Households, schools and small offices want to move one flat television from room to room and stand it where there is no wall to fix it to. They need a rolling TV stand that also carries a player and a console, keeps their cables tidy and gives small accessories a place to hang. Two adults assemble it at home with the hand tools in the box, and may later set the screen lower. The set must not come off when it is knocked upwards. The stand must stay upright while it is pushed over a ramp, whichever way its wheels point. It is used indoors, in dry rooms, and each wheel must lock.

This is a middle-priced product: cost counts, but after stability. About 20,000 are made a year.

| Need | Target or limit |
|---|---|
| Television | 49 to 80 inches, up to 50 kg, centre of gravity up to 75 mm in front of its back |
| Fixing holes in the set | VESA 100 × 100 to 600 × 400, M4 to M8 |
| Devices | two, 10 kg each; their support sags 3 mm at most |
| Strength | no lasting bend at 1.5 times these loads |
| Stability | upright on a 10° slope with a 50 kg set, devices removed |
| Middle of the screen, highest setting | 950 mm or more above the floor |
| Height adjustment | 140 mm or more, for every set |
| Upward knock | set rises 5 mm at most |
| Width, wheels in any position | 1,000 mm at most, to hide behind a 49-inch set |
| Depth, wheels in any position | 600 mm at most |
| Longest packed piece | 1,000 mm |
| Mass, empty | 10 kg at most |

**Design reasoning**

## What the set does to the stand

The set weighs 490 N. I put its back 27 mm in front of the posts, so its weight acts 27 + 75 = 102 mm in front of them. That is a moment of 490 × 102 = 50 N·m, or 25 N·m a side. The two devices add 98 N each. The overhang governs the frame, and tipping governs the base.

## How far forward the feet must stand

The empty stand weighs about 11 kg, with its centre roughly 26 mm in front of the posts and 535 mm up. With a 50 kg set centred on the top bar, 1,083 mm up, the whole balances at (50 × 102 + 11 × 26)/61 = 88 mm forward and (50 × 1,083 + 11 × 535)/61 = 984 mm up.

A 10° slope moves that point 984 × tan 10° = 174 mm, so the front wheels must touch the floor at least 262 mm forward. A castor turned inward loses 13 mm of trail, so its stem must stand at 275 mm or more. I choose 334 mm in front and 176 mm behind, for the high-hung and the light sets worked out under the check below.

| Choice | Alternative | Why it loses |
|---|---|---|
| Feet reach forward under the screen | Feet 176 mm both ways, with ballast | From 163(61 + m) − 61 × 88 = tan 10° × (61 × 984 + 50m), it needs about 39 kg |
| Ladder of hooks on two fixed bars | Telescopic posts, 160 mm of travel | 0.7 mm of play over a 70 mm overlap rocks the bar 268 mm above by 2.7 mm, and both posts must move together under the set |
| Frame split at 815 mm | Full-height welded side frame | About 1,043 mm long, over the packing limit |

## Two bars and a ladder of hooks

Two channel brackets screw to the set and drop over two round 25 mm bars, 160 mm apart. The overhang pulls the upper bar forward and presses the lower one back with 25,000/160 = 156 N a bracket. Five hooks at 80 mm pitch give three heights. Each bracket has ten round holes at 25 mm pitch and three slots, so patterns 100 to 400 mm high fit.

The weakest section of a bracket is its 14 mm deep spine beside the upper bar. There, across a screw hole, 156 N × 160 mm on a section modulus of 186 mm³ gives 134 MPa.

The bars are worst off with a 100 mm wide pattern. Taken as simply supported, with one bar carrying all the weight, they reach about 220 MPa beside an oblong hole. At 1.5 times the load that is 330 MPa, so both bars are S355; S235 would yield.

Posts 825 mm apart leave the top bar straight to 357 mm each side of the middle. A 600 mm pattern needs 316 mm.

## Keeping the set on the bars

Open hooks make hanging easy, but let a knock lift the set off. A C-shaped safety hook therefore screws inside each bracket and reaches under the top bar with 1.5 mm to spare. A thumb screw in its lip grips the bar against side shift. A folded tab meets the bracket, so that a lift can't swing the hook open round its one screw.

## A joint that packs flat and doesn't rock

Each post ends at 815 mm. A 140 mm length of 21.3 mm pipe is welded half into it, and the top frame slides over the other half. The 22 mm bore leaves 0.7 mm of play for easy entry. Two plug welds below and an M6 screw above draw the pipe against the same wall of both tubes, which takes the play out. Bending at the seam is 25,000/639 = 39 MPa.

## Base and shelves

Each side is a bent hoop with a rail between its legs, which run straight because the low crown leaves no room for knees. The feet roll, so the floor can't stop the legs spreading; the rail does. A front foot carries (50 × 291 + 11 × 215 + 20 × 206)/510/2 = 21 kg with the castors trailing backward. With the set 125 mm off centre, the foot on that side carries 25 kg. Over the 321 mm from wheel to post this bends the hoop to 245 × 321/510 = 154 MPa, ignoring the rail's help, or 231 MPa at 1.5 times the load. That is too close to the 235 MPa at which S235 yields, so the hoops are S355, like the bars.

The shelves are plywood on a 748 mm span, and tie the side frames together. With 10 kg spread out, the upper one, 160 mm wide and 15 mm thick, at first sags 1.7 mm; with all of it at the middle, 2.7 mm (E = 7,000 MPa). The lower one, 200 mm wide, must carry both devices when a large set hangs low. At 15 mm it would sag 4.3 mm with both at the middle, so it is 18 mm thick and sags 2 × 2.7 × 160/200 × (15/18)³ = 2.5 mm.

## Cable panel between posts and set

A slotted panel hangs on the lower bar by two straps and is screwed to the posts. Its slots take cable ties and, at the back, hooks for small accessories; neither ties nor hooks are in the model yet. It leaves 11.5 mm behind the bracket's web, and an M8 cap head with washer needs 9.6 mm. For the two lower screen heights it would foul the hooks, so it moves down 170 mm to a second pair of threads.

## Materials and processes at 20,000 a year

| Piece | Material | Process | What that asks of the shape |
|---|---|---|---|
| Leg hoops | S355 tube 25 × 1.2 | mandrel bending | one 55 mm radius, straights between bends |
| Rails; uprights | S235 tube 25 × 1.2; 25 × 1.5 | saw, cope, drill | blunt cope ends, a vent in the rail |
| Spigots | S235 pipe 21.3 × 2.6 | cut, chamfer, tap | wall thick enough for a thread |
| Top bow, crossbar | S355 tube 25 × 1.5 | bow bent; crossbar coped; both pierced | holes clear of the bends |
| TV brackets | S355, 2 mm | progressive die | one thickness, rounded notches |
| Safety hooks, shelf tabs | S355, 3 mm | stamping | flat blanks; folds on the hook only |
| Panel | DC01, 1 mm | turret punch, press brake | one slot size, straight lips |
| Hangers | DC01, 1.5 mm | multi-slide stamping | constant strip width |
| Castor nuts | C10C | cold heading, tapping | flange, no undercut |
| Shelves | plywood, ABS edge band | routing, hot-melt banding | 30 mm corners, holes from one side |

The frames are MIG-welded in jigs and then powder-coated.

## Bought parts

I buy four braked twin-wheel castors with M8 stems, rated at 40 kg, and the M6 wood inserts, rivet nuts, screws and washers. Assembling the stand takes a 4 mm key and spanners for 10 and 12 mm hexagons. A bagged kit of M4 to M8 screws and their keys, with large washers for the small sizes, fixes the brackets to the set.

## Order of assembly

1. The factory welds the side frames and the top frame, coats them, sets the rivet nuts and bands the shelves.
2. At home, the top frame plugs onto the sides and two screws lock it.
3. The castors go in, then the lower and upper shelves.
4. The panel is hung and screwed.
5. With the castors locked, two people hang the set, then fit the safety hooks and tighten the thumb screws.

## Check against the brief

| Target | Verdict |
|---|---|
| Television size | Met: at the top setting an 80-inch set, about 1,010 mm high, ends about 190 mm above the upper shelf |
| VESA patterns | Met: 100 to 600 mm wide, 100 to 400 mm high |
| Devices, sag | Missed in lasting use. When first loaded: with one device on each shelf, 1.7 mm spread and 2.7 mm at the middle; with both at the middle of the lower shelf, 2.5 mm. Plywood creeps under a standing load, by a factor of about 1.8 in dry rooms, to 2.7 × 1.8 = 4.9 mm and 2.5 × 1.8 = 4.5 mm. The upper shelf must become 18 mm thick and the lower 21 mm to stay under 3 mm |
| 1.5 times load | To be tested: the sections worked above hold, the welds are not calculated |
| 10° slope | To be tested: 13.3° forward as a rigid frame, an estimated 12.8° with 10 mm of flex; 12.8° backward with a set whose centre is only 40 mm out |
| Screen middle | Met: 1,075 mm with a 400 mm high pattern |
| Height adjustment | Met: 160 mm, for an 80-inch set too. At the lowest setting that set ends 1,075 − 505 − 160 = 410 mm up. The top of the upper shelf is at 364 + 15 = 379 mm, which leaves 31 mm in case the set is taller than I took it; a shelf 130 mm higher would overlap it by 99 mm. Both devices must then go side by side on the lower shelf, which has 364 − 148 − 18 = 198 mm above it |
| Upward knock | Met: about 2.3 mm with the thumb screws slack |
| Wheel locks | Met: each of the four castors has a brake |
| Width | Met: 910 mm with castors turned out |
| Depth | Met: 595 mm with castors turned out |
| Longest piece | Met: 850 mm |
| Mass | Missed: about 11 kg, before any ballast or thicker shelves. Bars and shelves have no thickness to spare, and thinner hoops would be hard to MIG-weld, so will the buyer accept about 11.5 kg, which is the mass with the thicker shelves? |
| Cost | Not costed: parts, welding and packing at 20,000 a year must be priced before release |

Two kinds of set decide how far the feet reach. A heavy one with a 100 mm high pattern in the top holes lifts the balance to 1,101 mm. On feet 45 mm shorter at both ends it would tip forward at atan((276 − 88)/1,101) = 9.7°; on these it stands to atan((321 − 88)/1,101) = 11.9° forward and atan((163 + 60)/1,101) = 11.4° backward. Light sets tip under a smaller push: with 12 kg centred 40 mm out, 23 × 9.81 × (163 + 47)/1,083 = 44 N backwards at the top bar is enough, and the shorter feet would give way at 34 N. A test before release must show whether ballast is needed too, because the stand could fall on someone; the model has none. The long front feet are the price of doing without ballast. Changing height means lifting the set off and, from the top setting, moving the panel, which then hangs on two screws alone.

design.py (build123d, millimetres) builds the pieces and their assembly, and ends with product, the parts list, where each made piece names the folder of its shop programs. Its other words: bodies: what moves as one, the first standing still; joins: how the copies of a body hold; joints: a tree, each at 0 in the pose drawn; after: joints that move first; holds_by: the pair that keeps a setting, or hand, or load; stops: copies that meet at the end of a range; rolls: how it runs on the floor; order: each copy with the way it comes from, and how far; show: about six seconds of the product at work; comes_out: pulls right out; along: threaded on before the wire is fixed; in_place: wound, tied or threaded where it sits; carries: the load of its use; yearly: how many are made in a year; spec: the ratings, loads, sizes and flows of such a product.

FILE: design.py
"""Rolling TV stand: two welded side frames, a plug-on top frame, hook brackets, pegboard and two shelves."""
from math import cos, radians, sin, sqrt, tan

from build123d import *


# Frame
TUBE, BEND_R = 25, 55
WALL, POST_WALL = 1.2, 1.5  # the top frame and the uprights, which take the set's overhang, are thicker
SIDE_X = 412.5
FOOT_Z, RAIL_Z, CROWN_Z, SEAM_Z, TOP_Z = 52, 148, 364, 815, 1083
HOOP_Y, FOOT_Y = 79, 255
EAR = 6  # a coped end stops this far from the other tube's axis
VENT = 3
OBLONG, OBLONG_X = (20, 8), (-240, -52, 240)
SEAM_EDGE = 0.5
SPIGOT_D, SPIGOT_WALL = 21.3, 2.6
SPIGOT_IN, SPIGOT_OUT, SPIGOT_LEAD = 70, 70, 1.5
SPIGOT_Y = (TUBE - SPIGOT_D) / 2 - POST_WALL  # welds and screw draw it against the far wall of both tubes, so the joint has no rock
PLUG_WELD, PLUG_WELD_Z = 9, (-12, -58)  # heights on the posts are from the seam
LOCK_M, LOCK_HOLE, LOCK_UP = 6, 7, 30  # the frame screw
PEG_FIX, PEG_DROP = -35, 170  # the pegboard's screw, and how far it moves down for the two lower heights of the set
WASHER_D, WASHER_HOLE, WASHER_T = 12, 6.4, 1.6  # ISO 7089 M6
RIVET_HOLE, RIVET_D, RIVET_L, RIVET_HEAD, RIVET_HEAD_T, RIVET_NECK, RIVET_THREAD = 9, 8.9, 13.9, 9.9, 0.6, 7.2, 6.5  # bought M6 rivet nut
UPRIGHT_HOLES = [*[(z, PLUG_WELD) for z in PLUG_WELD_Z], (PEG_FIX, LOCK_HOLE), (PEG_FIX - PEG_DROP, RIVET_HOLE)]  # in the far wall
NUT_D, NUT_H, NUT_FLANGE, NUT_EDGE = 22, 10, 3, 1

# Shelves
SHELF_L, SHELF_R, SHELF_Y = 795, 30, 17
UPPER_W, LOWER_W = 160, 200
UPPER_T, LOWER_T = 15, 18  # the lower shelf carries both devices when a large set hangs low
BAND_T, BAND_GAP = 1, 0.2
TAB_L, TAB_W, TAB_T, TAB_R, TAB_HOLE, TAB_REACH = 40, 30, 3, 8, 9, 26  # the wide hole takes up the weldments' scatter
TAB_OUTLINE = [(TAB_REACH, -TAB_W / 2, TAB_T / 2), (TAB_REACH, TAB_W / 2, TAB_T / 2),
               (TAB_REACH - TAB_L, TAB_W / 2, TAB_R), (TAB_REACH - TAB_L, -TAB_W / 2, TAB_R)]
UPPER_FIX, LOWER_FIX = 33, 60  # tabs each side of the shelf's middle
FIX_X = SIDE_X - TUBE / 2 - TAB_REACH
PILOT, PILOT_DEPTH = 9, 12.5
INSERT_L, INSERT_D, INSERT_LEAD, INSERT_M, INSERT_DRIVE = 10, 12, 3.5, 6, 4  # bought screw-in insert
LARGE_WASHER_D, LARGE_WASHER_HOLE, LARGE_WASHER_T = 18, 6.4, 1.6  # ISO 7093 M6

# TV brackets; heights are from the top bar's axis
BRACKET_X = (-166, 205)
BRACKET_W, BRACKET_T, BRACKET_R = 32, 2, 3
BRACKET_TOP, BRACKET_END = 202, -223
WEB_Y, FINGER_Y = 27, -22  # 11.5 between web and pegboard takes an M8 cap head and its washer
TAIL_Y, TAIL_RAMP = 19, (4, 12)  # the tail steps back behind the pegboard
HOOK_PITCH, THROAT, SHOULDER, FINGER_TIP = 80, 26, 31, -13
HOOK_Z = [k * HOOK_PITCH for k in (2, 1, 0, -1, -2)]
TOP_R, SHOULDER_R, ROOT_R, TIP_R = 18, 9, 12.5, 1
VESA_D, VESA_PITCH, VESA_TOP, VESA_HOLES = 8.5, 25, 192, 10  # VESA 100 to 400 high, M8; M4 and M6 take the large washers of the set's screw kit
VESA_SLOT, VESA_SLOT_Z = 46, (-71, -131, -191)
SAFETY_M, SAFETY_AT = 5, (-12, 22)  # the right flange's holes are tapped; the key reaches through the left ones
BAR_Z = TOP_Z - 2 * HOOK_PITCH

# Safety hook: a C-clamp on the top bar, screwed inside the right flange; it stops both lift and side shift
SAFETY_T, SAFETY_R, SAFETY_HOLE, SAFETY_PLAY = 3, 3, 5.5, 1.5
SAFETY_Y, SAFETY_TOP, LIP_ROOT, LIP_L, LIP_R = (-25, 7), 30, -15, 17, (10, 4)
SAFETY_X = [x + BRACKET_W / 2 - BRACKET_T for x in BRACKET_X]
JAW_Y, JAW_Z = -THROAT / 2, (-TUBE / 2 - SAFETY_PLAY, TUBE / 2)
# Its stop tab crosses the flange, so it can't swing open: the tab meets the spine, or at the top hook the bracket's end
STOP_PLAY, STOP_TOP, STOP_L, STOP_R, ARM_Y, ARM_R = 0.5, 50, 7, 1.5, (-8, 3.5), 4
STOP_ROOT, STOP_Z = THROAT / 2 - STOP_PLAY - SAFETY_T - SAFETY_R, BRACKET_TOP - HOOK_Z[0] + STOP_PLAY
SAFETY_OUTLINE = [(SAFETY_Y[1], JAW_Z[0], 0), (JAW_Y, JAW_Z[0], ROOT_R), (JAW_Y, JAW_Z[1], ROOT_R), (SAFETY_Y[1], JAW_Z[1], 2),
                  (SAFETY_Y[1], SAFETY_TOP, 0), (ARM_Y[1], STOP_Z, STOP_R), (STOP_ROOT, STOP_Z, 0), (STOP_ROOT, STOP_TOP, 0),
                  (ARM_Y[0], STOP_TOP, ARM_R), (ARM_Y[0], SAFETY_TOP, ARM_R), (SAFETY_Y[0], SAFETY_TOP, SHOULDER_R)]  # y, z, radius
CLAMP_M, CLAMP_PITCH, CLAMP_L, CLAMP_HEAD, CLAMP_HEAD_H, CLAMP_X = 4, 0.7, 10, 16, 3.5, -10.5  # thumb screw under the bar

# Pegboard and its hangers
PEG_L, PEG_H, PEG_T, PEG_R, PEG_Z = 844, 153, 1, 1, 831
PEG_LIP_L, PEG_LIP_TOP, PEG_LIP_LOW, PEG_STEP = 756, 5.5, 12, 2.5
PEG_CORNER = 2  # clipped against cuts
PEG_SLOT, PEG_PITCH, PEG_COUNT, PEG_FIELD_Z = (10, 16), (22.5, 36), (34, 4), -2
PEG_FIX_Z, PEG_HOLE = SEAM_Z + PEG_FIX - PEG_Z, 8  # wide, so that the hangers find their own seat
NOTCH_X, NOTCH_H = 405, 32  # the board lifts off past the frame screws
NOTCH_Z = SEAM_Z + LOCK_UP + WASHER_D / 2 + 4 - NOTCH_H / 2 - PEG_Z
HANGER_X, HANGER_W, HANGER_T, HANGER_R, HANGER_SPLAY, HANGER_TIP_R = 387, 15, 1.5, 11.5, 20, 3
HANGER_BACK, HANGER_FRONT = 38, 28  # legs, from the arch
JOGGLE_Z, JOGGLE, JOGGLE_R = -12, 15, 3  # the back leg steps in under the bar, so that the board lies flat on the posts
HANGER_RISE = (TUBE / 2 - HANGER_R) / tan(radians(HANGER_SPLAY / 2))  # it wedges on the bar

# Bought castor with an M8 x 15 stem; heights are from the face that seats on the foot
WHEEL_D, WHEEL_W, CASTOR_W, TRAIL = 40, 10, 32, 13
STEM_M, STEM_L, HEX_AF, HEX_H = 8, 15, 12, 4
PIN_D, PIN_L, AXLE_D, AXLE_L, CASTOR_PLAY = 7, 20, 6, 26, 0.2
AXLE = (0, -TRAIL, WHEEL_D / 2 - FOOT_Z)
HOOD_R, HOOD_T, HOOD_TILT = 22.5, 2, 20
PEDAL_AT, PEDAL_L, PEDAL_W, PEDAL_T, PEDAL_HUB, PEDAL_SWING = (0, -TRAIL - 16, AXLE[2] + 5), 13, 14, 3, 8, 25
LEVER_W, LEVER_ARC, WINDOW_ARC = 4, (135, 28), (117, 46)  # the lever's back, and the slot that it lies in: start and sweep round the axle

DOWN = (Align.CENTER, Align.CENTER, Align.MAX)
UP = (Align.CENTER, Align.CENTER, Align.MIN)


def rounded(corners):
    """A face from corners (u, v, radius)."""
    with BuildSketch() as face:
        Polygon(*[c[:2] for c in corners], align=None)
        for u, v, radius in corners:
            if radius:
                fillet(face.vertices().sort_by_distance((u, v, 0))[0], radius)
    return face.sketch


def bent_tube(plane, corners, wall=WALL):
    with BuildPart() as tube:
        with BuildLine(plane) as path:
            FilletPolyline(*corners, radius=BEND_R)
        with BuildSketch(Plane(plane.from_local_coords(corners[0]), z_dir=(0, 0, 1))):
            Circle(TUBE / 2)
            Circle(TUBE / 2 - wall, mode=Mode.SUBTRACT)
        sweep(path=path.line)
    return tube.part


def coped_tube(start, end, copes, wall=WALL):
    """A tube along x, hollowed for upright tubes at the copes."""
    with BuildPart() as tube:
        with BuildSketch(Plane.YZ.offset(start)):
            Circle(TUBE / 2)
            Circle(TUBE / 2 - wall, mode=Mode.SUBTRACT)
        extrude(amount=end - start)
        with Locations(*[(x, 0) for x in copes]):
            Hole(TUBE / 2)
    return tube.part


def oblong_holes():
    with BuildPart() as holes:
        with BuildSketch(Plane.XZ):
            with Locations(*[(x, 0) for x in OBLONG_X]):
                SlotOverall(*OBLONG)
        extrude(amount=TUBE, both=True)
    return holes.part


def make_leg_hoop():
    leg = [(FOOT_Y, FOOT_Z + NUT_FLANGE), (FOOT_Y, CROWN_Z)]
    return bent_tube(Plane.YZ, [(-y, z) for y, z in leg] + leg[::-1])


def make_side_rail():
    with BuildPart() as rail:
        add(coped_tube(EAR - FOOT_Y, FOOT_Y - EAR, (-FOOT_Y, FOOT_Y)))
        Cylinder(VENT / 2, TUBE, align=DOWN, mode=Mode.SUBTRACT)
    return rail.part


def make_upright():
    length = SEAM_Z - CROWN_Z
    with BuildPart() as upright:
        add(coped_tube(EAR, length, (0,), POST_WALL))
        for z, d in UPRIGHT_HOLES:
            with Locations((length + z, 0)):
                Cylinder(d / 2, TUBE, align=UP, mode=Mode.SUBTRACT)
    return upright.part


def make_spigot():
    with BuildPart() as spigot:
        with BuildSketch(Plane.XY.offset(-SPIGOT_IN)):
            Circle(SPIGOT_D / 2)
            Circle(SPIGOT_D / 2 - SPIGOT_WALL, mode=Mode.SUBTRACT)
        extrude(amount=SPIGOT_IN + SPIGOT_OUT)
        chamfer(spigot.edges().filter_by(GeomType.CIRCLE).group_by(SortBy.RADIUS)[-1], SPIGOT_LEAD)
        with BuildSketch(Plane.XZ):
            with Locations((0, LOCK_UP), (0, PEG_FIX)):
                Circle(LOCK_M / 2)
        extrude(amount=-TUBE, mode=Mode.SUBTRACT)
    return spigot.part


def make_castor_nut():
    with BuildPart() as nut:
        Cylinder(TUBE / 2, NUT_FLANGE, align=UP)
        Cylinder(NUT_D / 2, NUT_H, align=UP)
        ends = nut.edges().filter_by(GeomType.CIRCLE).group_by(Axis.Z)
        chamfer(ends[0] + ends[-1], NUT_EDGE)
        Hole(STEM_M / 2)
    return nut.part


def make_shelf_tab():
    with BuildPart() as tab:
        with BuildSketch():
            add(rounded(TAB_OUTLINE))
            Circle(TAB_HOLE / 2, mode=Mode.SUBTRACT)
        extrude(amount=-TAB_T)
    return tab.part


def make_top_bow():
    drop = SEAM_Z - TOP_Z
    with BuildPart() as bow:
        add(bent_tube(Plane.XZ, [(-SIDE_X, drop), (-SIDE_X, 0), (SIDE_X, 0), (SIDE_X, drop)], POST_WALL))
        chamfer(bow.edges().group_by(Axis.Z)[0].group_by(SortBy.RADIUS)[-1], SEAM_EDGE)
        add(oblong_holes(), mode=Mode.SUBTRACT)
        with BuildSketch(Plane.XZ):
            with Locations((-SIDE_X, drop + LOCK_UP), (SIDE_X, drop + LOCK_UP)):
                Circle(LOCK_HOLE / 2)
        extrude(amount=-TUBE, mode=Mode.SUBTRACT)
    return bow.part


def make_crossbar():
    with BuildPart() as bar:
        add(coped_tube(EAR - SIDE_X, SIDE_X - EAR, (-SIDE_X, SIDE_X), POST_WALL))
        add(oblong_holes(), mode=Mode.SUBTRACT)
    return bar.part


def hook_edge():
    """The free edge of a bracket's flange from the top down: y, z, radius."""
    edge, half = [], THROAT / 2
    for z in HOOK_Z:
        if z == HOOK_Z[0]:
            edge += [(FINGER_Y, BRACKET_TOP, TOP_R)]
        else:
            edge += [(half, z + SHOULDER, ROOT_R), (FINGER_Y, z + SHOULDER, SHOULDER_R)]
        edge += [(FINGER_Y, z + FINGER_TIP, TIP_R), (-half, z + FINGER_TIP, TIP_R), (-half, z + TUBE / 2, ROOT_R), (half, z + TUBE / 2, ROOT_R)]
    return edge + [(half, z - TAIL_RAMP[0], TIP_R), (TAIL_Y, z - TAIL_RAMP[1], TIP_R), (TAIL_Y, BRACKET_END, TIP_R)]


def make_tv_bracket():
    with BuildPart() as bracket:
        with BuildSketch(Plane.XY.offset(BRACKET_END)):
            with Locations((0, FINGER_Y)):
                RectangleRounded(BRACKET_W, 2 * (WEB_Y - FINGER_Y), BRACKET_R + BRACKET_T)
                RectangleRounded(BRACKET_W - 2 * BRACKET_T, 2 * (WEB_Y - FINGER_Y - BRACKET_T), BRACKET_R, mode=Mode.SUBTRACT)
        extrude(amount=BRACKET_TOP - BRACKET_END)
        with BuildSketch(Plane.YZ):
            add(rounded([(WEB_Y, BRACKET_TOP, 0), *hook_edge(), (WEB_Y, BRACKET_END, 0)]))
            with Locations(*[(SAFETY_AT[0], SAFETY_AT[1] + z) for z in HOOK_Z[:3]]):
                Circle(SAFETY_M / 2, mode=Mode.SUBTRACT)
        extrude(amount=BRACKET_W, both=True, mode=Mode.INTERSECT)
        with BuildSketch(Plane.XZ):
            with Locations(*[(0, VESA_TOP - k * VESA_PITCH) for k in range(VESA_HOLES)]):
                Circle(VESA_D / 2)
            with Locations(*[(0, z) for z in VESA_SLOT_Z]):
                SlotOverall(VESA_SLOT, VESA_D, rotation=90)
        extrude(amount=-WEB_Y, mode=Mode.SUBTRACT)
    return bracket.part


def make_safety_hook():
    """Lies on the bracket's flange at x = 0; its upper jaw sits on the bar, and its lip carries the clamp screw under it."""
    lip_z = LIP_ROOT - SAFETY_R - SAFETY_T / 2
    with BuildPart() as hook:
        with BuildSketch(Plane.YZ):
            add(rounded([(SAFETY_Y[1], LIP_ROOT, 0), *SAFETY_OUTLINE, (SAFETY_Y[0], LIP_ROOT, 0)]))
            with Locations(SAFETY_AT):
                Circle(SAFETY_HOLE / 2, mode=Mode.SUBTRACT)
        extrude(amount=-SAFETY_T)
        with BuildSketch(Plane.XZ.offset(-SAFETY_Y[0])):
            with BuildLine():
                RadiusArc((-SAFETY_T / 2, LIP_ROOT), (-SAFETY_T - SAFETY_R, lip_z), SAFETY_R + SAFETY_T / 2)
                Line((-SAFETY_T - SAFETY_R, lip_z), (-LIP_L, lip_z))
            trace(line_width=SAFETY_T)
        extrude(amount=SAFETY_Y[1] - SAFETY_Y[0], dir=(0, 1, 0))
        for y, radius in zip(SAFETY_Y, LIP_R):
            fillet(hook.edges().filter_by(Axis.Z).sort_by_distance((-LIP_L, y, lip_z))[0], radius)
        with Locations((CLAMP_X, 0)):
            Hole(CLAMP_M / 2)
        with BuildSketch(Plane.XY.offset(STOP_Z)):  # stop tab
            with BuildLine():
                fold = CenterArc((SAFETY_R, STOP_ROOT), SAFETY_R + SAFETY_T / 2, 90, 90)
                Line(fold @ 0, (STOP_L, (fold @ 0).Y))
            trace(line_width=SAFETY_T)
        extrude(amount=STOP_TOP - STOP_Z, dir=(0, 0, 1))
        fillet(hook.edges().filter_by(Axis.Y).group_by(Axis.X)[-1], STOP_R)
    return hook.part


def make_pegboard():
    """Lies flat: z = 0 is the face toward the frame, and the lips rise from it."""
    edge = (PEG_H - PEG_T) / 2
    with BuildPart() as board:
        with BuildSketch(Plane.YZ):
            with BuildLine():
                FilletPolyline((-edge, PEG_LIP_LOW - PEG_T), (-edge, -PEG_T / 2), (edge, -PEG_T / 2), (edge, PEG_LIP_TOP - PEG_T), radius=PEG_R + PEG_T / 2)
            trace(line_width=PEG_T)
        extrude(amount=PEG_LIP_L / 2, both=True)
        Box(PEG_L, PEG_H - 2 * PEG_STEP, PEG_T, align=DOWN)
        across = board.edges().filter_by(lambda e: e.geom_type == GeomType.LINE and abs(e.length - PEG_T) < 0.01)
        chamfer(across.filter_by(lambda e: abs(e.center().X) > SIDE_X or e.center().Z > PEG_R + PEG_T), PEG_CORNER)
        with BuildSketch():
            with Locations((0, PEG_FIELD_Z)), GridLocations(*PEG_PITCH, *PEG_COUNT):
                SlotOverall(PEG_SLOT[1], PEG_SLOT[0], rotation=90)
            with Locations((0, PEG_FIX_Z)), GridLocations(2 * SIDE_X, 0, 2, 1):
                Circle(PEG_HOLE / 2)
            with Locations((0, NOTCH_Z)), GridLocations(PEG_L, 0, 2, 1):
                Rectangle(PEG_L - 2 * NOTCH_X, NOTCH_H)
        extrude(amount=-PEG_T, mode=Mode.SUBTRACT)
    return board.part


def make_hanger():
    """Its origin is the middle of the arch."""
    splay, mid = radians(HANGER_SPLAY), HANGER_R + HANGER_T / 2
    with BuildPart() as hanger:
        with BuildSketch(Plane.YZ):
            with BuildLine():
                arch = CenterArc((0, 0), mid, 0, 180 - HANGER_SPLAY)
                FilletPolyline((mid, 0), (mid, JOGGLE_Z), (mid - HANGER_T, JOGGLE_Z - HANGER_T / tan(radians(JOGGLE))), (mid - HANGER_T, -HANGER_BACK),
                               radius=JOGGLE_R + HANGER_T / 2)
                Line(arch @ 1, arch @ 1 - (HANGER_FRONT * sin(splay), HANGER_FRONT * cos(splay)))
            trace(line_width=HANGER_T)
        extrude(amount=HANGER_W / 2, both=True)
        corners = hanger.edges().filter_by(lambda e: abs(e.length - HANGER_T) < 0.01 and e.center().Z < -HANGER_R)
        fillet(corners, HANGER_TIP_R)
    return hanger.part


def shelf(width, thickness, fix):
    with BuildPart() as board:
        with BuildSketch():
            RectangleRounded(SHELF_L - 2 * BAND_T, width - 2 * BAND_T, SHELF_R - BAND_T)
        extrude(amount=thickness)
        with GridLocations(2 * FIX_X, 2 * fix, 2, 2):
            Cylinder(PILOT / 2, PILOT_DEPTH, align=UP, mode=Mode.SUBTRACT)
    return board.part


def edge_band(width, thickness):
    with BuildPart() as band:
        with BuildSketch():
            RectangleRounded(SHELF_L, width, SHELF_R)
            offset(amount=-BAND_T, mode=Mode.SUBTRACT)
            with Locations((0, width / 2)):
                Rectangle(BAND_GAP, 4 * BAND_T, mode=Mode.SUBTRACT)
        extrude(amount=thickness)
    return band.part


def make_upper_shelf():
    return shelf(UPPER_W, UPPER_T, UPPER_FIX)


def make_lower_shelf():
    return shelf(LOWER_W, LOWER_T, LOWER_FIX)


def make_upper_band():
    return edge_band(UPPER_W, UPPER_T)


def make_lower_band():
    return edge_band(LOWER_W, LOWER_T)


# Bought parts

def make_shelf_screw():
    """ISO 7380 M6 x 16."""
    d, length, head_d, head_h, key = INSERT_M, 16, 10.5, 3.3, 4
    with BuildPart() as screw:
        with BuildSketch(Plane.XZ):
            with BuildLine():
                Polyline((0.4 * head_d / 2, head_h), (0, head_h), (0, -length), (0.4 * d, -length), (d / 2, 0.1 * d - length), (d / 2, 0), (head_d / 2, 0), (head_d / 2, 0.15 * head_h))
                RadiusArc((head_d / 2, 0.15 * head_h), (0.4 * head_d / 2, head_h), -0.55 * head_d)
            make_face()
        revolve(axis=Axis.Z)
        with BuildSketch(Plane.XY.offset(head_h)):
            RegularPolygon(key / 2, 6, major_radius=False)
        extrude(amount=-0.6 * head_h, mode=Mode.SUBTRACT)
    return screw.part


def make_frame_screw():
    """ISO 4017 M6 x 16."""
    with BuildPart() as screw:
        Cylinder(LOCK_M / 2, 16, align=DOWN)
        chamfer(screw.edges().sort_by(Axis.Z)[0], 0.6)
        with BuildSketch():
            RegularPolygon(5, 6, major_radius=False, rotation=30)
        extrude(amount=4)
    return screw.part


def make_safety_screw():
    """ISO 4762 M5 x 6."""
    with BuildPart() as screw:
        Cylinder(SAFETY_M / 2, 6, align=DOWN)
        Cylinder(8.5 / 2, 5, align=UP)
        ends = screw.edges().sort_by(Axis.Z)
        chamfer([ends[0], ends[-1]], 0.5)
        with BuildSketch(Plane.XY.offset(5)):
            RegularPolygon(2, 6, major_radius=False)
        extrude(amount=-2.5, mode=Mode.SUBTRACT)
    return screw.part


def make_clamp_screw():
    """DIN 653."""
    with BuildPart() as screw:
        Cylinder(CLAMP_M / 2, CLAMP_L, align=DOWN)
        Cylinder(CLAMP_HEAD / 2, CLAMP_HEAD_H, align=UP)
        ends = screw.edges().sort_by(Axis.Z)
        chamfer([ends[0], ends[-1]], 0.4)
        with PolarLocations(CLAMP_HEAD / 2, 36):  # knurl
            Box(0.5, 0.5, CLAMP_HEAD_H, rotation=(0, 0, 45), align=UP, mode=Mode.SUBTRACT)
    return screw.part


def make_rivet_nut():
    with BuildPart() as nut:
        Cylinder(RIVET_HEAD / 2, RIVET_HEAD_T, align=UP)
        Cylinder(RIVET_D / 2, RIVET_L, align=DOWN)
        with Locations((0, 0, RIVET_HEAD_T)):
            CounterBoreHole(LOCK_M / 2, RIVET_NECK / 2, RIVET_HEAD_T + RIVET_L - RIVET_THREAD)
    return nut.part

def make_large_washer():
    with BuildPart() as washer:
        Cylinder(LARGE_WASHER_D / 2, LARGE_WASHER_T, align=UP)
        fillet(washer.edges().filter_by(GeomType.CIRCLE).sort_by(Axis.Z)[-1], 0.2 * LARGE_WASHER_T)  # the punch rolls one edge over
        Hole(LARGE_WASHER_HOLE / 2)
    return washer.part


def make_frame_washer():
    with BuildPart() as washer:
        Cylinder(WASHER_D / 2, WASHER_T, align=UP)
        Hole(WASHER_HOLE / 2)
    return washer.part


def make_shelf_insert():
    with BuildPart() as insert:
        Cylinder(INSERT_D / 2, INSERT_L, align=DOWN)  # over the wood thread
        chamfer(insert.edges().group_by(Axis.Z)[0], 1)
        Hole(INSERT_M / 2)
        with BuildSketch():
            RegularPolygon(INSERT_M / 2 + 0.1, 6, major_radius=False)
        extrude(amount=-INSERT_DRIVE, mode=Mode.SUBTRACT)
    return insert.part

def make_castor_stem():
    with BuildPart() as stem:
        Cylinder(STEM_M / 2, STEM_L, align=UP)
        chamfer(stem.edges().sort_by(Axis.Z)[-1], 1)
        with BuildSketch():
            RegularPolygon(HEX_AF / 2, 6, major_radius=False)
        extrude(amount=-HEX_H)
        Cylinder(PIN_D / 2, PIN_L, align=DOWN)
    return stem.part


def make_castor_hood():
    web = CASTOR_W - 2 * WHEEL_W - 2 * CASTOR_PLAY
    with BuildPart() as hood:
        with BuildSketch(Plane.YZ):
            with Locations(AXLE[1:]):
                Circle(HOOD_R)
                Circle(HOOD_R - HOOD_T, mode=Mode.SUBTRACT)
                Rectangle(3 * HOOD_R, HOOD_R, rotation=HOOD_TILT, align=(Align.CENTER, Align.MAX), mode=Mode.SUBTRACT)
        extrude(amount=CASTOR_W / 2 - 1, both=True)
        with BuildSketch(Plane.YZ):  # web between the wheels
            with Locations(AXLE[1:]):
                Circle(HOOD_R - HOOD_T / 2)
                Rectangle(3 * HOOD_R, HOOD_R, rotation=HOOD_TILT, align=(Align.CENTER, Align.MAX), mode=Mode.SUBTRACT)
                Circle(AXLE_D)
        extrude(amount=web / 2, both=True)
        with Locations((0, 0, -HEX_H)):  # boss round the swivel pin
            Cylinder(web / 2, PIN_L, align=DOWN)
        Cylinder(PIN_D / 2 + CASTOR_PLAY / 2, PIN_L + CASTOR_PLAY, align=DOWN, mode=Mode.SUBTRACT)
        with Locations(AXLE):
            Cylinder(AXLE_D / 2, AXLE_L, rotation=(0, 90, 0))
        with BuildSketch(Plane.YZ):  # slot for the lever, open above it
            with BuildLine():
                CenterArc(AXLE[1:], HOOD_R, *WINDOW_ARC)
            trace(line_width=4 * HOOD_T)
        extrude(amount=LEVER_W / 2 + CASTOR_PLAY, both=True, mode=Mode.SUBTRACT)
        with BuildSketch(Plane.YZ):  # room for the pedal; its two flanks are the stops
            with Locations(PEDAL_AT[1:]):
                Circle(PEDAL_HUB / 2 + CASTOR_PLAY / 2)
                for angle in (0, PEDAL_SWING / 2, PEDAL_SWING):
                    Rectangle(PEDAL_L, PEDAL_T, rotation=angle, align=(Align.MAX, Align.CENTER))
        extrude(amount=PEDAL_T + CASTOR_PLAY, both=True, mode=Mode.SUBTRACT)
    return hood.part


def make_castor_wheel():
    with BuildPart() as wheel:
        Cylinder(WHEEL_D / 2, WHEEL_W, align=DOWN)
        fillet(wheel.edges().filter_by(GeomType.CIRCLE), 1.5)
        with Locations((0, 0, (AXLE_L - CASTOR_W) / 2 + CASTOR_PLAY)):
            Cylinder(AXLE_D / 2 + CASTOR_PLAY / 2, WHEEL_W, align=DOWN, mode=Mode.SUBTRACT)
    return wheel.part


def make_castor_pedal():
    with BuildPart() as pedal:
        with BuildSketch(Plane.YZ):
            Circle(PEDAL_HUB / 2)
            Rectangle(PEDAL_L, PEDAL_T, align=(Align.MAX, Align.CENTER))
        extrude(amount=PEDAL_T, both=True)
        with BuildSketch(Plane.YZ):  # toe bar
            with Locations((PEDAL_T - PEDAL_L, 0)):
                SlotOverall(2 * PEDAL_T, PEDAL_T + 1)
        extrude(amount=PEDAL_W / 2, both=True)
        with BuildSketch(Plane.YZ):  # the lever's back, flush with the hood
            with BuildLine():
                CenterArc((AXLE[1] - PEDAL_AT[1], AXLE[2] - PEDAL_AT[2]), HOOD_R - HOOD_T / 2, *LEVER_ARC)
            trace(line_width=HOOD_T)
        extrude(amount=LEVER_W / 2, both=True)
    return pedal.part


FEET = [(x, HOOP_Y + y, FOOT_Z) for x in (-SIDE_X, SIDE_X) for y in (-FOOT_Y, FOOT_Y)]
FIXINGS = [Location((side * FIX_X, SHELF_Y + y, z), (0, 0, 90 - 90 * side))
           for side in (-1, 1) for z, fix in ((RAIL_Z, LOWER_FIX), (CROWN_Z, UPPER_FIX)) for y in (-fix, fix)]
POSTS = [Location((x, TUBE / 2, SEAM_Z), (-90, 0, 0)) for x in (-SIDE_X, SIDE_X)]  # on the far face at the seam: y down, z outward
FLIP = Rot(180, 0, 0)

if __name__ == "__main__":
    hoop, rail, upright, spigot, nut, tab = make_leg_hoop(), make_side_rail(), make_upright(), make_spigot(), make_castor_nut(), make_shelf_tab()
    bracket, safety_hook, safety_screw, hanger = make_tv_bracket(), make_safety_hook(), make_safety_screw(), make_hanger()
    insert, large_washer, shelf_screw = make_shelf_insert(), make_large_washer(), make_shelf_screw()
    frame_washer, frame_screw, rivet_nut, clamp_screw = make_frame_washer(), make_frame_screw(), make_rivet_nut(), make_clamp_screw()
    stem, hood, wheel, pedal = make_castor_stem(), make_castor_hood(), make_castor_wheel(), make_castor_pedal()
    sides = (-SIDE_X, SIDE_X)
    assembly = Compound(children=[
        *[Pos(x, HOOP_Y, 0) * hoop for x in sides],  # Leg hoop
        *[Location((x, HOOP_Y, RAIL_Z), (0, 0, 90)) * rail for x in sides],  # Side rail
        *[Plane((x, 0, CROWN_Z), x_dir=(0, 0, 1), z_dir=(0, 1, 0)).location * upright for x in sides],  # Upright
        *[Pos(x, SPIGOT_Y, SEAM_Z) * spigot for x in sides],  # Spigot
        *[post * Pos(0, PEG_DROP - PEG_FIX) * rivet_nut for post in POSTS],  # Rivet nut
        *[Pos(foot) * nut for foot in FEET],  # Castor nut
        *[place * tab for place in FIXINGS],  # Shelf tab
        Pos(0, 0, TOP_Z) * make_top_bow(),  # Top bow-1
        Pos(0, 0, BAR_Z) * make_crossbar(),  # Crossbar-1
        Pos(0, SHELF_Y, RAIL_Z) * make_lower_shelf(),  # Lower shelf-1
        Pos(0, SHELF_Y, RAIL_Z) * make_lower_band(),  # Lower band-1
        Pos(0, SHELF_Y, CROWN_Z) * make_upper_shelf(),  # Upper shelf-1
        Pos(0, SHELF_Y, CROWN_Z) * make_upper_band(),  # Upper band-1
        *[place * FLIP * insert for place in FIXINGS],  # Shelf insert
        *[place * Pos(0, 0, -TAB_T) * FLIP * large_washer for place in FIXINGS],  # Shelf washer
        *[place * Pos(0, 0, -TAB_T - LARGE_WASHER_T) * FLIP * shelf_screw for place in FIXINGS],  # Shelf screw
        Location((0, TUBE / 2, PEG_Z), (90, 0, 0)) * make_pegboard(),  # Pegboard-1
        *[Pos(x, TUBE / 2 - HANGER_R, BAR_Z + HANGER_RISE) * hanger for x in (-HANGER_X, HANGER_X)],  # Hanger
        *[post * Pos(0, -LOCK_UP) * frame_washer for post in POSTS],  # Frame washer
        *[post * Pos(0, -LOCK_UP, WASHER_T) * frame_screw for post in POSTS],  # Frame screw
        *[post * Pos(0, -PEG_FIX, PEG_T) * large_washer for post in POSTS],  # Pegboard washer
        *[post * Pos(0, -PEG_FIX, PEG_T + LARGE_WASHER_T) * frame_screw for post in POSTS],  # Pegboard screw
        *[Pos(x, 0, TOP_Z) * bracket for x in BRACKET_X],  # TV bracket
        *[Pos(x, 0, TOP_Z) * safety_hook for x in SAFETY_X],  # Safety hook
        *[Location((x - SAFETY_T, SAFETY_AT[0], TOP_Z + SAFETY_AT[1]), (0, -90, 0)) * safety_screw for x in SAFETY_X],  # Safety screw
        *[Pos(x + CLAMP_X, 0, TOP_Z - TUBE / 2 - CLAMP_L) * FLIP * clamp_screw for x in SAFETY_X],  # Clamp screw
        *[Pos(foot) * stem for foot in FEET],  # Castor stem
        *[Pos(foot) * hood for foot in FEET],  # Castor hood
        *[Pos(foot) * Pos(PEDAL_AT) * pedal for foot in FEET],  # Castor pedal
        *[Pos(foot) * Pos(AXLE) * Rot(0, turn, 0) * Pos(0, 0, CASTOR_W / 2) * wheel for foot in FEET for turn in (-90, 90)],  # Castor wheel
    ])


def made(name, material, finish="black paint", **more):
    return {name: {"folder": name.lower().replace(" ", "_"), "material": material, "finish": finish, **more}}


def put(name, numbers, way, travel):
    return {"put": [f"{name}-{n}" for n in numbers], "from": way, "travel": travel}


def side_frame(n, inward):
    feet, tabs = (2 * n - 1, 2 * n), range(4 * n - 3, 4 * n + 1)
    return {"group": f"side {n}", "steps": [
        {"put": [f"Leg hoop-{n}"]}, put("Castor nut", feet, [0, 0, -1], 20), put("Side rail", [n], [0, 0, -1], 120),
        put("Upright", [n], [0, 0, 1], 20), put("Spigot", [n], [0, 0, 1], 80), put("Shelf tab", tabs, [inward, 0, 0], 20), put("Rivet nut", [n], [0, 1, 0], 20)]}


def castor(n):
    return [f"Castor stem-{n}", f"Castor hood-{n}", f"Castor pedal-{n}", f"Castor wheel-{2 * n - 1}", f"Castor wheel-{2 * n}"]


MILD, STRONG, SHEET = "mild steel S235", "structural steel S355", "steel DC01"
CASTOR = {"bought": "twin-wheel castor 40 x 32, M8 x 15, brake, 40 kg", "material": "pa6", "finish": "black plastic"}
LARGE_WASHER = {"bought": "large or penny washer ISO7093 M6, 18 x 1.6, zinc steel", "material": "mild steel", "finish": "zinc steel", "grams": 2.79}
SHELF_FIXINGS = {"Lower": (1, 2, 5, 6), "Upper": (3, 4, 7, 8)}
SHIFT_LEFT = (HANGER_W + BRACKET_W) / 2 - HANGER_X - BRACKET_X[0]  # the bracket meets the hanger
SHIFT_RIGHT = SIDE_X - BEND_R + sqrt(SAFETY_PLAY * (2 * BEND_R - TUBE - SAFETY_PLAY)) - SAFETY_X[1]  # the safety hook meets the bow's corner
SHIFT_IN = BRACKET_X[1] - BRACKET_X[0] - BRACKET_W  # the brackets meet
SLACK, UNSCREWED = -720, -360 * CLAMP_L / CLAMP_PITCH  # turn of a clamp screw

product = {
    "name": "Rolling TV stand",
    "yearly": 20000,
    "pieces": {
        # the steel's black paint is powder
        **made("Leg hoop", STRONG), **made("Side rail", MILD), **made("Upright", MILD), **made("Spigot", MILD),
        **made("Top bow", STRONG), **made("Crossbar", STRONG), **made("Shelf tab", STRONG), **made("Castor nut", "cold-heading steel C10C"),
        **made("TV bracket", STRONG), **made("Safety hook", STRONG), **made("Pegboard", SHEET), **made("Hanger", SHEET),
        **made("Upper shelf", "plywood", "teak"), **made("Lower shelf", "plywood", "teak"),
        **made("Upper band", "ABS", "teak", flexible=True), **made("Lower band", "ABS", "teak", flexible=True),
        # screws are set to 3 Nm with one 4 mm key and the castors' spanner; they and the castors' stems are bought with a locking patch
        "Shelf screw": {"bought": "ISO7380 M6x16", "finish": "blackened steel"},
        # hexagon heads: the spanner reaches them from the side while the set hangs
        "Frame screw": {"bought": "ISO4017 M6x16", "finish": "blackened steel"},
        "Pegboard screw": {"bought": "ISO4017 M6x16", "finish": "blackened steel"},
        "Safety screw": {"bought": "ISO4762 M5x6", "finish": "blackened steel"},
        "Clamp screw": {"bought": "knurled thumb screw M4 x 10, low, head 16 x 3.5", "material": "mild steel", "finish": "blackened steel", "grams": 6.3,
                        "threads": [{"male": True, "d": CLAMP_M, "pitch": CLAMP_PITCH, "from": [0, 0, 0], "to": [0, 0, -CLAMP_L]}]},
        "Shelf washer": LARGE_WASHER, "Pegboard washer": LARGE_WASHER,
        "Frame washer": {"bought": "ISO7089 M6", "finish": "blackened steel"},
        # set after coating; drawn as sold, without its folded collar
        "Rivet nut": {"bought": "blind rivet nut M6, reduced head, sheet 0.5-3, steel", "material": "zinc steel", "finish": "zinc steel", "grams": 3.4,
                      "threads": [{"male": False, "d": LOCK_M, "pitch": 1, "from": [0, 0, RIVET_THREAD - RIVET_L], "to": [0, 0, -RIVET_L]}]},
        # the stock flush insert for a 9 mm pilot; its wood thread runs to the end and is drawn plain
        "Shelf insert": {"bought": "screw-in furniture insert M6 x 10, wood thread 12 x 3.5, key 6", "material": "zinc alloy", "finish": "zinc", "grams": 1.4,
                         "threads": [{"male": False, "d": INSERT_M, "pitch": 1, "from": [0, 0, -INSERT_L], "to": [0, 0, -INSERT_DRIVE]},
                                     {"male": True, "d": INSERT_D, "pitch": -INSERT_LEAD, "from": [0, 0, 0], "to": [0, 0, -INSERT_L]}]},
        # solid nylon wheels on a steel axle; the front ones carry 21 kg each, 25 with the set at one side; the brake's stubs are undrawn
        "Castor stem": {**CASTOR, "material": "zinc steel", "finish": "blackened steel", "grams": 15,
                        "threads": [{"male": True, "d": STEM_M, "pitch": 1.25, "from": [0, 0, 0], "to": [0, 0, STEM_L]}]},
        "Castor hood": {**CASTOR, "grams": 19}, "Castor pedal": {**CASTOR, "grams": 1}, "Castor wheel": {**CASTOR, "grams": 8},
    },
    "bodies": {
        "frame": ["Top bow-1"],
        **{f"bracket {n}": [f"TV bracket-{n}", f"Safety hook-{n}", f"Safety screw-{n}"] for n in (1, 2)},
        **{f"clamp {n}": [f"Clamp screw-{n}"] for n in (1, 2)},
        **{f"{part} {n}": [f"Castor {part}-{n}"] for part, count in (("hood", 4), ("pedal", 4), ("wheel", 8)) for n in range(1, count + 1)},
    },
    "joins": [
        # MIG fillets of 2 mm; the hangers are spot-welded, and a spigot has two plug welds, dressed flush
        *[[f"{piece}-{n}", f"Leg hoop-{n}", "weld"] for piece in ("Side rail", "Upright") for n in (1, 2)],
        *[[f"Spigot-{n}", f"Upright-{n}", "weld"] for n in (1, 2)],
        *[[f"Rivet nut-{n}", f"Upright-{n}", "crimp"] for n in (1, 2)],
        *[[f"Castor nut-{n}", f"Leg hoop-{(n + 1) // 2}", "weld"] for n in range(1, 5)],
        *[[f"Shelf tab-{n}", f"{tube}-{(n + 3) // 4}", "weld"] for level, tube in (("Lower", "Side rail"), ("Upper", "Leg hoop")) for n in SHELF_FIXINGS[level]],
        ["Crossbar-1", "Top bow-1", "weld"],
        *[[f"Hanger-{n}", "Pegboard-1", "weld"] for n in (1, 2)],
        *[[f"{level} band-1", f"{level} shelf-1", "glue"] for level in SHELF_FIXINGS],
    ],
    "joints": [
        # Three heights: with the safety hooks off, the set is lifted clear and hung one or two hooks lower, 80 or 160 mm. For those the
        # pegboard is first moved down by PEG_DROP, its two screws into the rivet nuts. Rehanging is no joint, so the highest stands here
        *[{"name": f"shift {n}", "type": "slide", "on": "frame", "moves": f"bracket {n}", "at": [x, 0, TOP_Z], "axis": [1, 0, 0], "range": travel,
           "after": {f"clamp {n}": SLACK}, "holds_by": [f"Clamp screw-{n}", "Top bow-1"]}
          for n, x, travel in zip((1, 2), BRACKET_X, ([SHIFT_LEFT, SHIFT_IN], [-SHIFT_IN, SHIFT_RIGHT]))],
        *[{"name": f"clamp {n}", "type": "screw", "on": f"bracket {n}", "moves": f"clamp {n}", "at": [x + CLAMP_X, 0, TOP_Z], "axis": [0, 0, 1],
           "pitch": CLAMP_PITCH, "range": [UNSCREWED, 0], "comes_out": True} for n, x in enumerate(SAFETY_X, 1)],
        *[{"name": f"swivel {n}", "type": "hinge", "on": "frame", "moves": f"hood {n}", "at": foot, "axis": [0, 0, 1]} for n, foot in enumerate(FEET, 1)],
        *[{"name": f"brake {n}", "type": "hinge", "on": f"hood {n}", "moves": f"pedal {n}", "at": Vector(foot) + PEDAL_AT, "axis": [1, 0, 0],
           "range": [0, PEDAL_SWING], "holds_by": [f"Castor pedal-{n}", f"Castor hood-{n}"]} for n, foot in enumerate(FEET, 1)],
        *[{"name": f"wheel {k}", "type": "hinge", "on": f"hood {n}", "moves": f"wheel {k}", "at": Vector(foot) + AXLE, "axis": [1, 0, 0]}
          for n, foot in enumerate(FEET, 1) for k in (2 * n - 1, 2 * n)],
    ],
    "stops": [
        {"joint": "shift 1", "at": SHIFT_IN, "between": ["TV bracket-1", "TV bracket-2"]},
        {"joint": "shift 2", "at": -SHIFT_IN, "between": ["TV bracket-2", "TV bracket-1"]},
        {"joint": "shift 1", "at": SHIFT_LEFT, "between": ["TV bracket-1", "Hanger-1"]},
        {"joint": "shift 2", "at": SHIFT_RIGHT, "between": ["Safety hook-2", "Top bow-1"]},
        *[{"joint": f"clamp {n}", "at": 0, "between": [f"Clamp screw-{n}", "Top bow-1"]} for n in (1, 2)],
        *[{"joint": f"brake {n}", "at": at, "between": [f"Castor pedal-{n}", f"Castor hood-{n}"]} for n in range(1, 5) for at in (0, PEDAL_SWING)],
    ],
    "rolls": {"along": [0, 1, 0], "wheels": [[f"wheel {k}", f"Castor wheel-{k}"] for k in range(1, 9)]},
    "order": [
        side_frame(1, 1), side_frame(2, -1),
        {"group": "top", "steps": [{"put": ["Top bow-1"]}, put("Crossbar", [1], [0, 0, -1], 130)]},
        {"group": "pegboard", "steps": [{"put": ["Pegboard-1"]}, put("Hanger", (1, 2), [0, -1, 0], 20)]},
        *[{"group": level, "steps": [{"put": [f"{level} shelf-1"]}, {"put": [f"{level} band-1"], "in_place": "wound"}, put("Shelf insert", numbers, [0, 0, -1], 15)]}
          for level, numbers in SHELF_FIXINGS.items()],
        {"put": ["@top"]},
        *[{"put": [f"@side {n}"], "from": [0, 0, -1], "travel": 80} for n in (1, 2)],
        put("Frame washer", (1, 2), [0, 1, 0], 10), put("Frame screw", (1, 2), [0, 1, 0], 20),
        *[{"put": castor(n), "from": [0, 0, -1], "travel": 20} for n in range(1, 5)],
        *[step for level, numbers in SHELF_FIXINGS.items() for step in (
            {"put": [f"@{level}"], "path": [[0, 0, 30], [0, -350, 0]]}, put("Shelf washer", numbers, [0, 0, -1], 10), put("Shelf screw", numbers, [0, 0, -1], 20))],
        {"put": ["@pegboard"], "path": [[0, 60 * sin(radians(HANGER_SPLAY)), 60 * cos(radians(HANGER_SPLAY))], [0, 60, 0]]},
        put("Pegboard washer", (1, 2), [0, 1, 0], 10), put("Pegboard screw", (1, 2), [0, 1, 0], 20),
        {"put": ["TV bracket-1", "TV bracket-2"], "path": [[0, 0, 32], [0, 60, 0]]},
        put("Safety hook", (1, 2), [0, -1, 0], 40), {"put": ["Safety screw-1", "Safety screw-2"], "path": [[-8, 0, 0], [0, -30, 0]]},
        put("Clamp screw", (1, 2), [0, 0, -1], 15),
    ],
    "show": [
        {"move": {"roll": 300}, "seconds": 1.4},
        {"move": {f"swivel {n}": 360 for n in range(1, 5)}, "seconds": 1},
        {"move": {**{f"brake {n}": PEDAL_SWING for n in range(1, 5)}, "clamp 1": SLACK, "clamp 2": SLACK}, "seconds": 0.6},
        {"move": {"shift 1": -300 - BRACKET_X[0], "shift 2": 300 - BRACKET_X[1]}, "seconds": 0.9},
        {"move": {"shift 1": -50 - BRACKET_X[0], "shift 2": 50 - BRACKET_X[1]}, "seconds": 1},
        {"move": {"shift 1": 0, "shift 2": 0}, "seconds": 0.7},
        {"move": {**{f"brake {n}": 0 for n in range(1, 5)}, "clamp 1": 0, "clamp 2": 0}, "seconds": 0.6},
    ],
    # 70 kg in all: a set of 50 kg and two devices of 10 kg, which may both stand on the lower shelf
    "carries": [{"on": ["TV bracket-1", "TV bracket-2"], "newtons": 490}, {"on": ["Upper shelf-1"], "newtons": 100}, {"on": ["Lower shelf-1"], "newtons": 200}],
    "spec": {"size": [850, None, 1285], "grams": 11000,
             "loads": [{"on": f"TV bracket-{n}", "newtons": 245, "way": [0, 0, -1], "at": [x, WEB_Y + 76, TOP_Z]} for n, x in enumerate(BRACKET_X, 1)]},
}
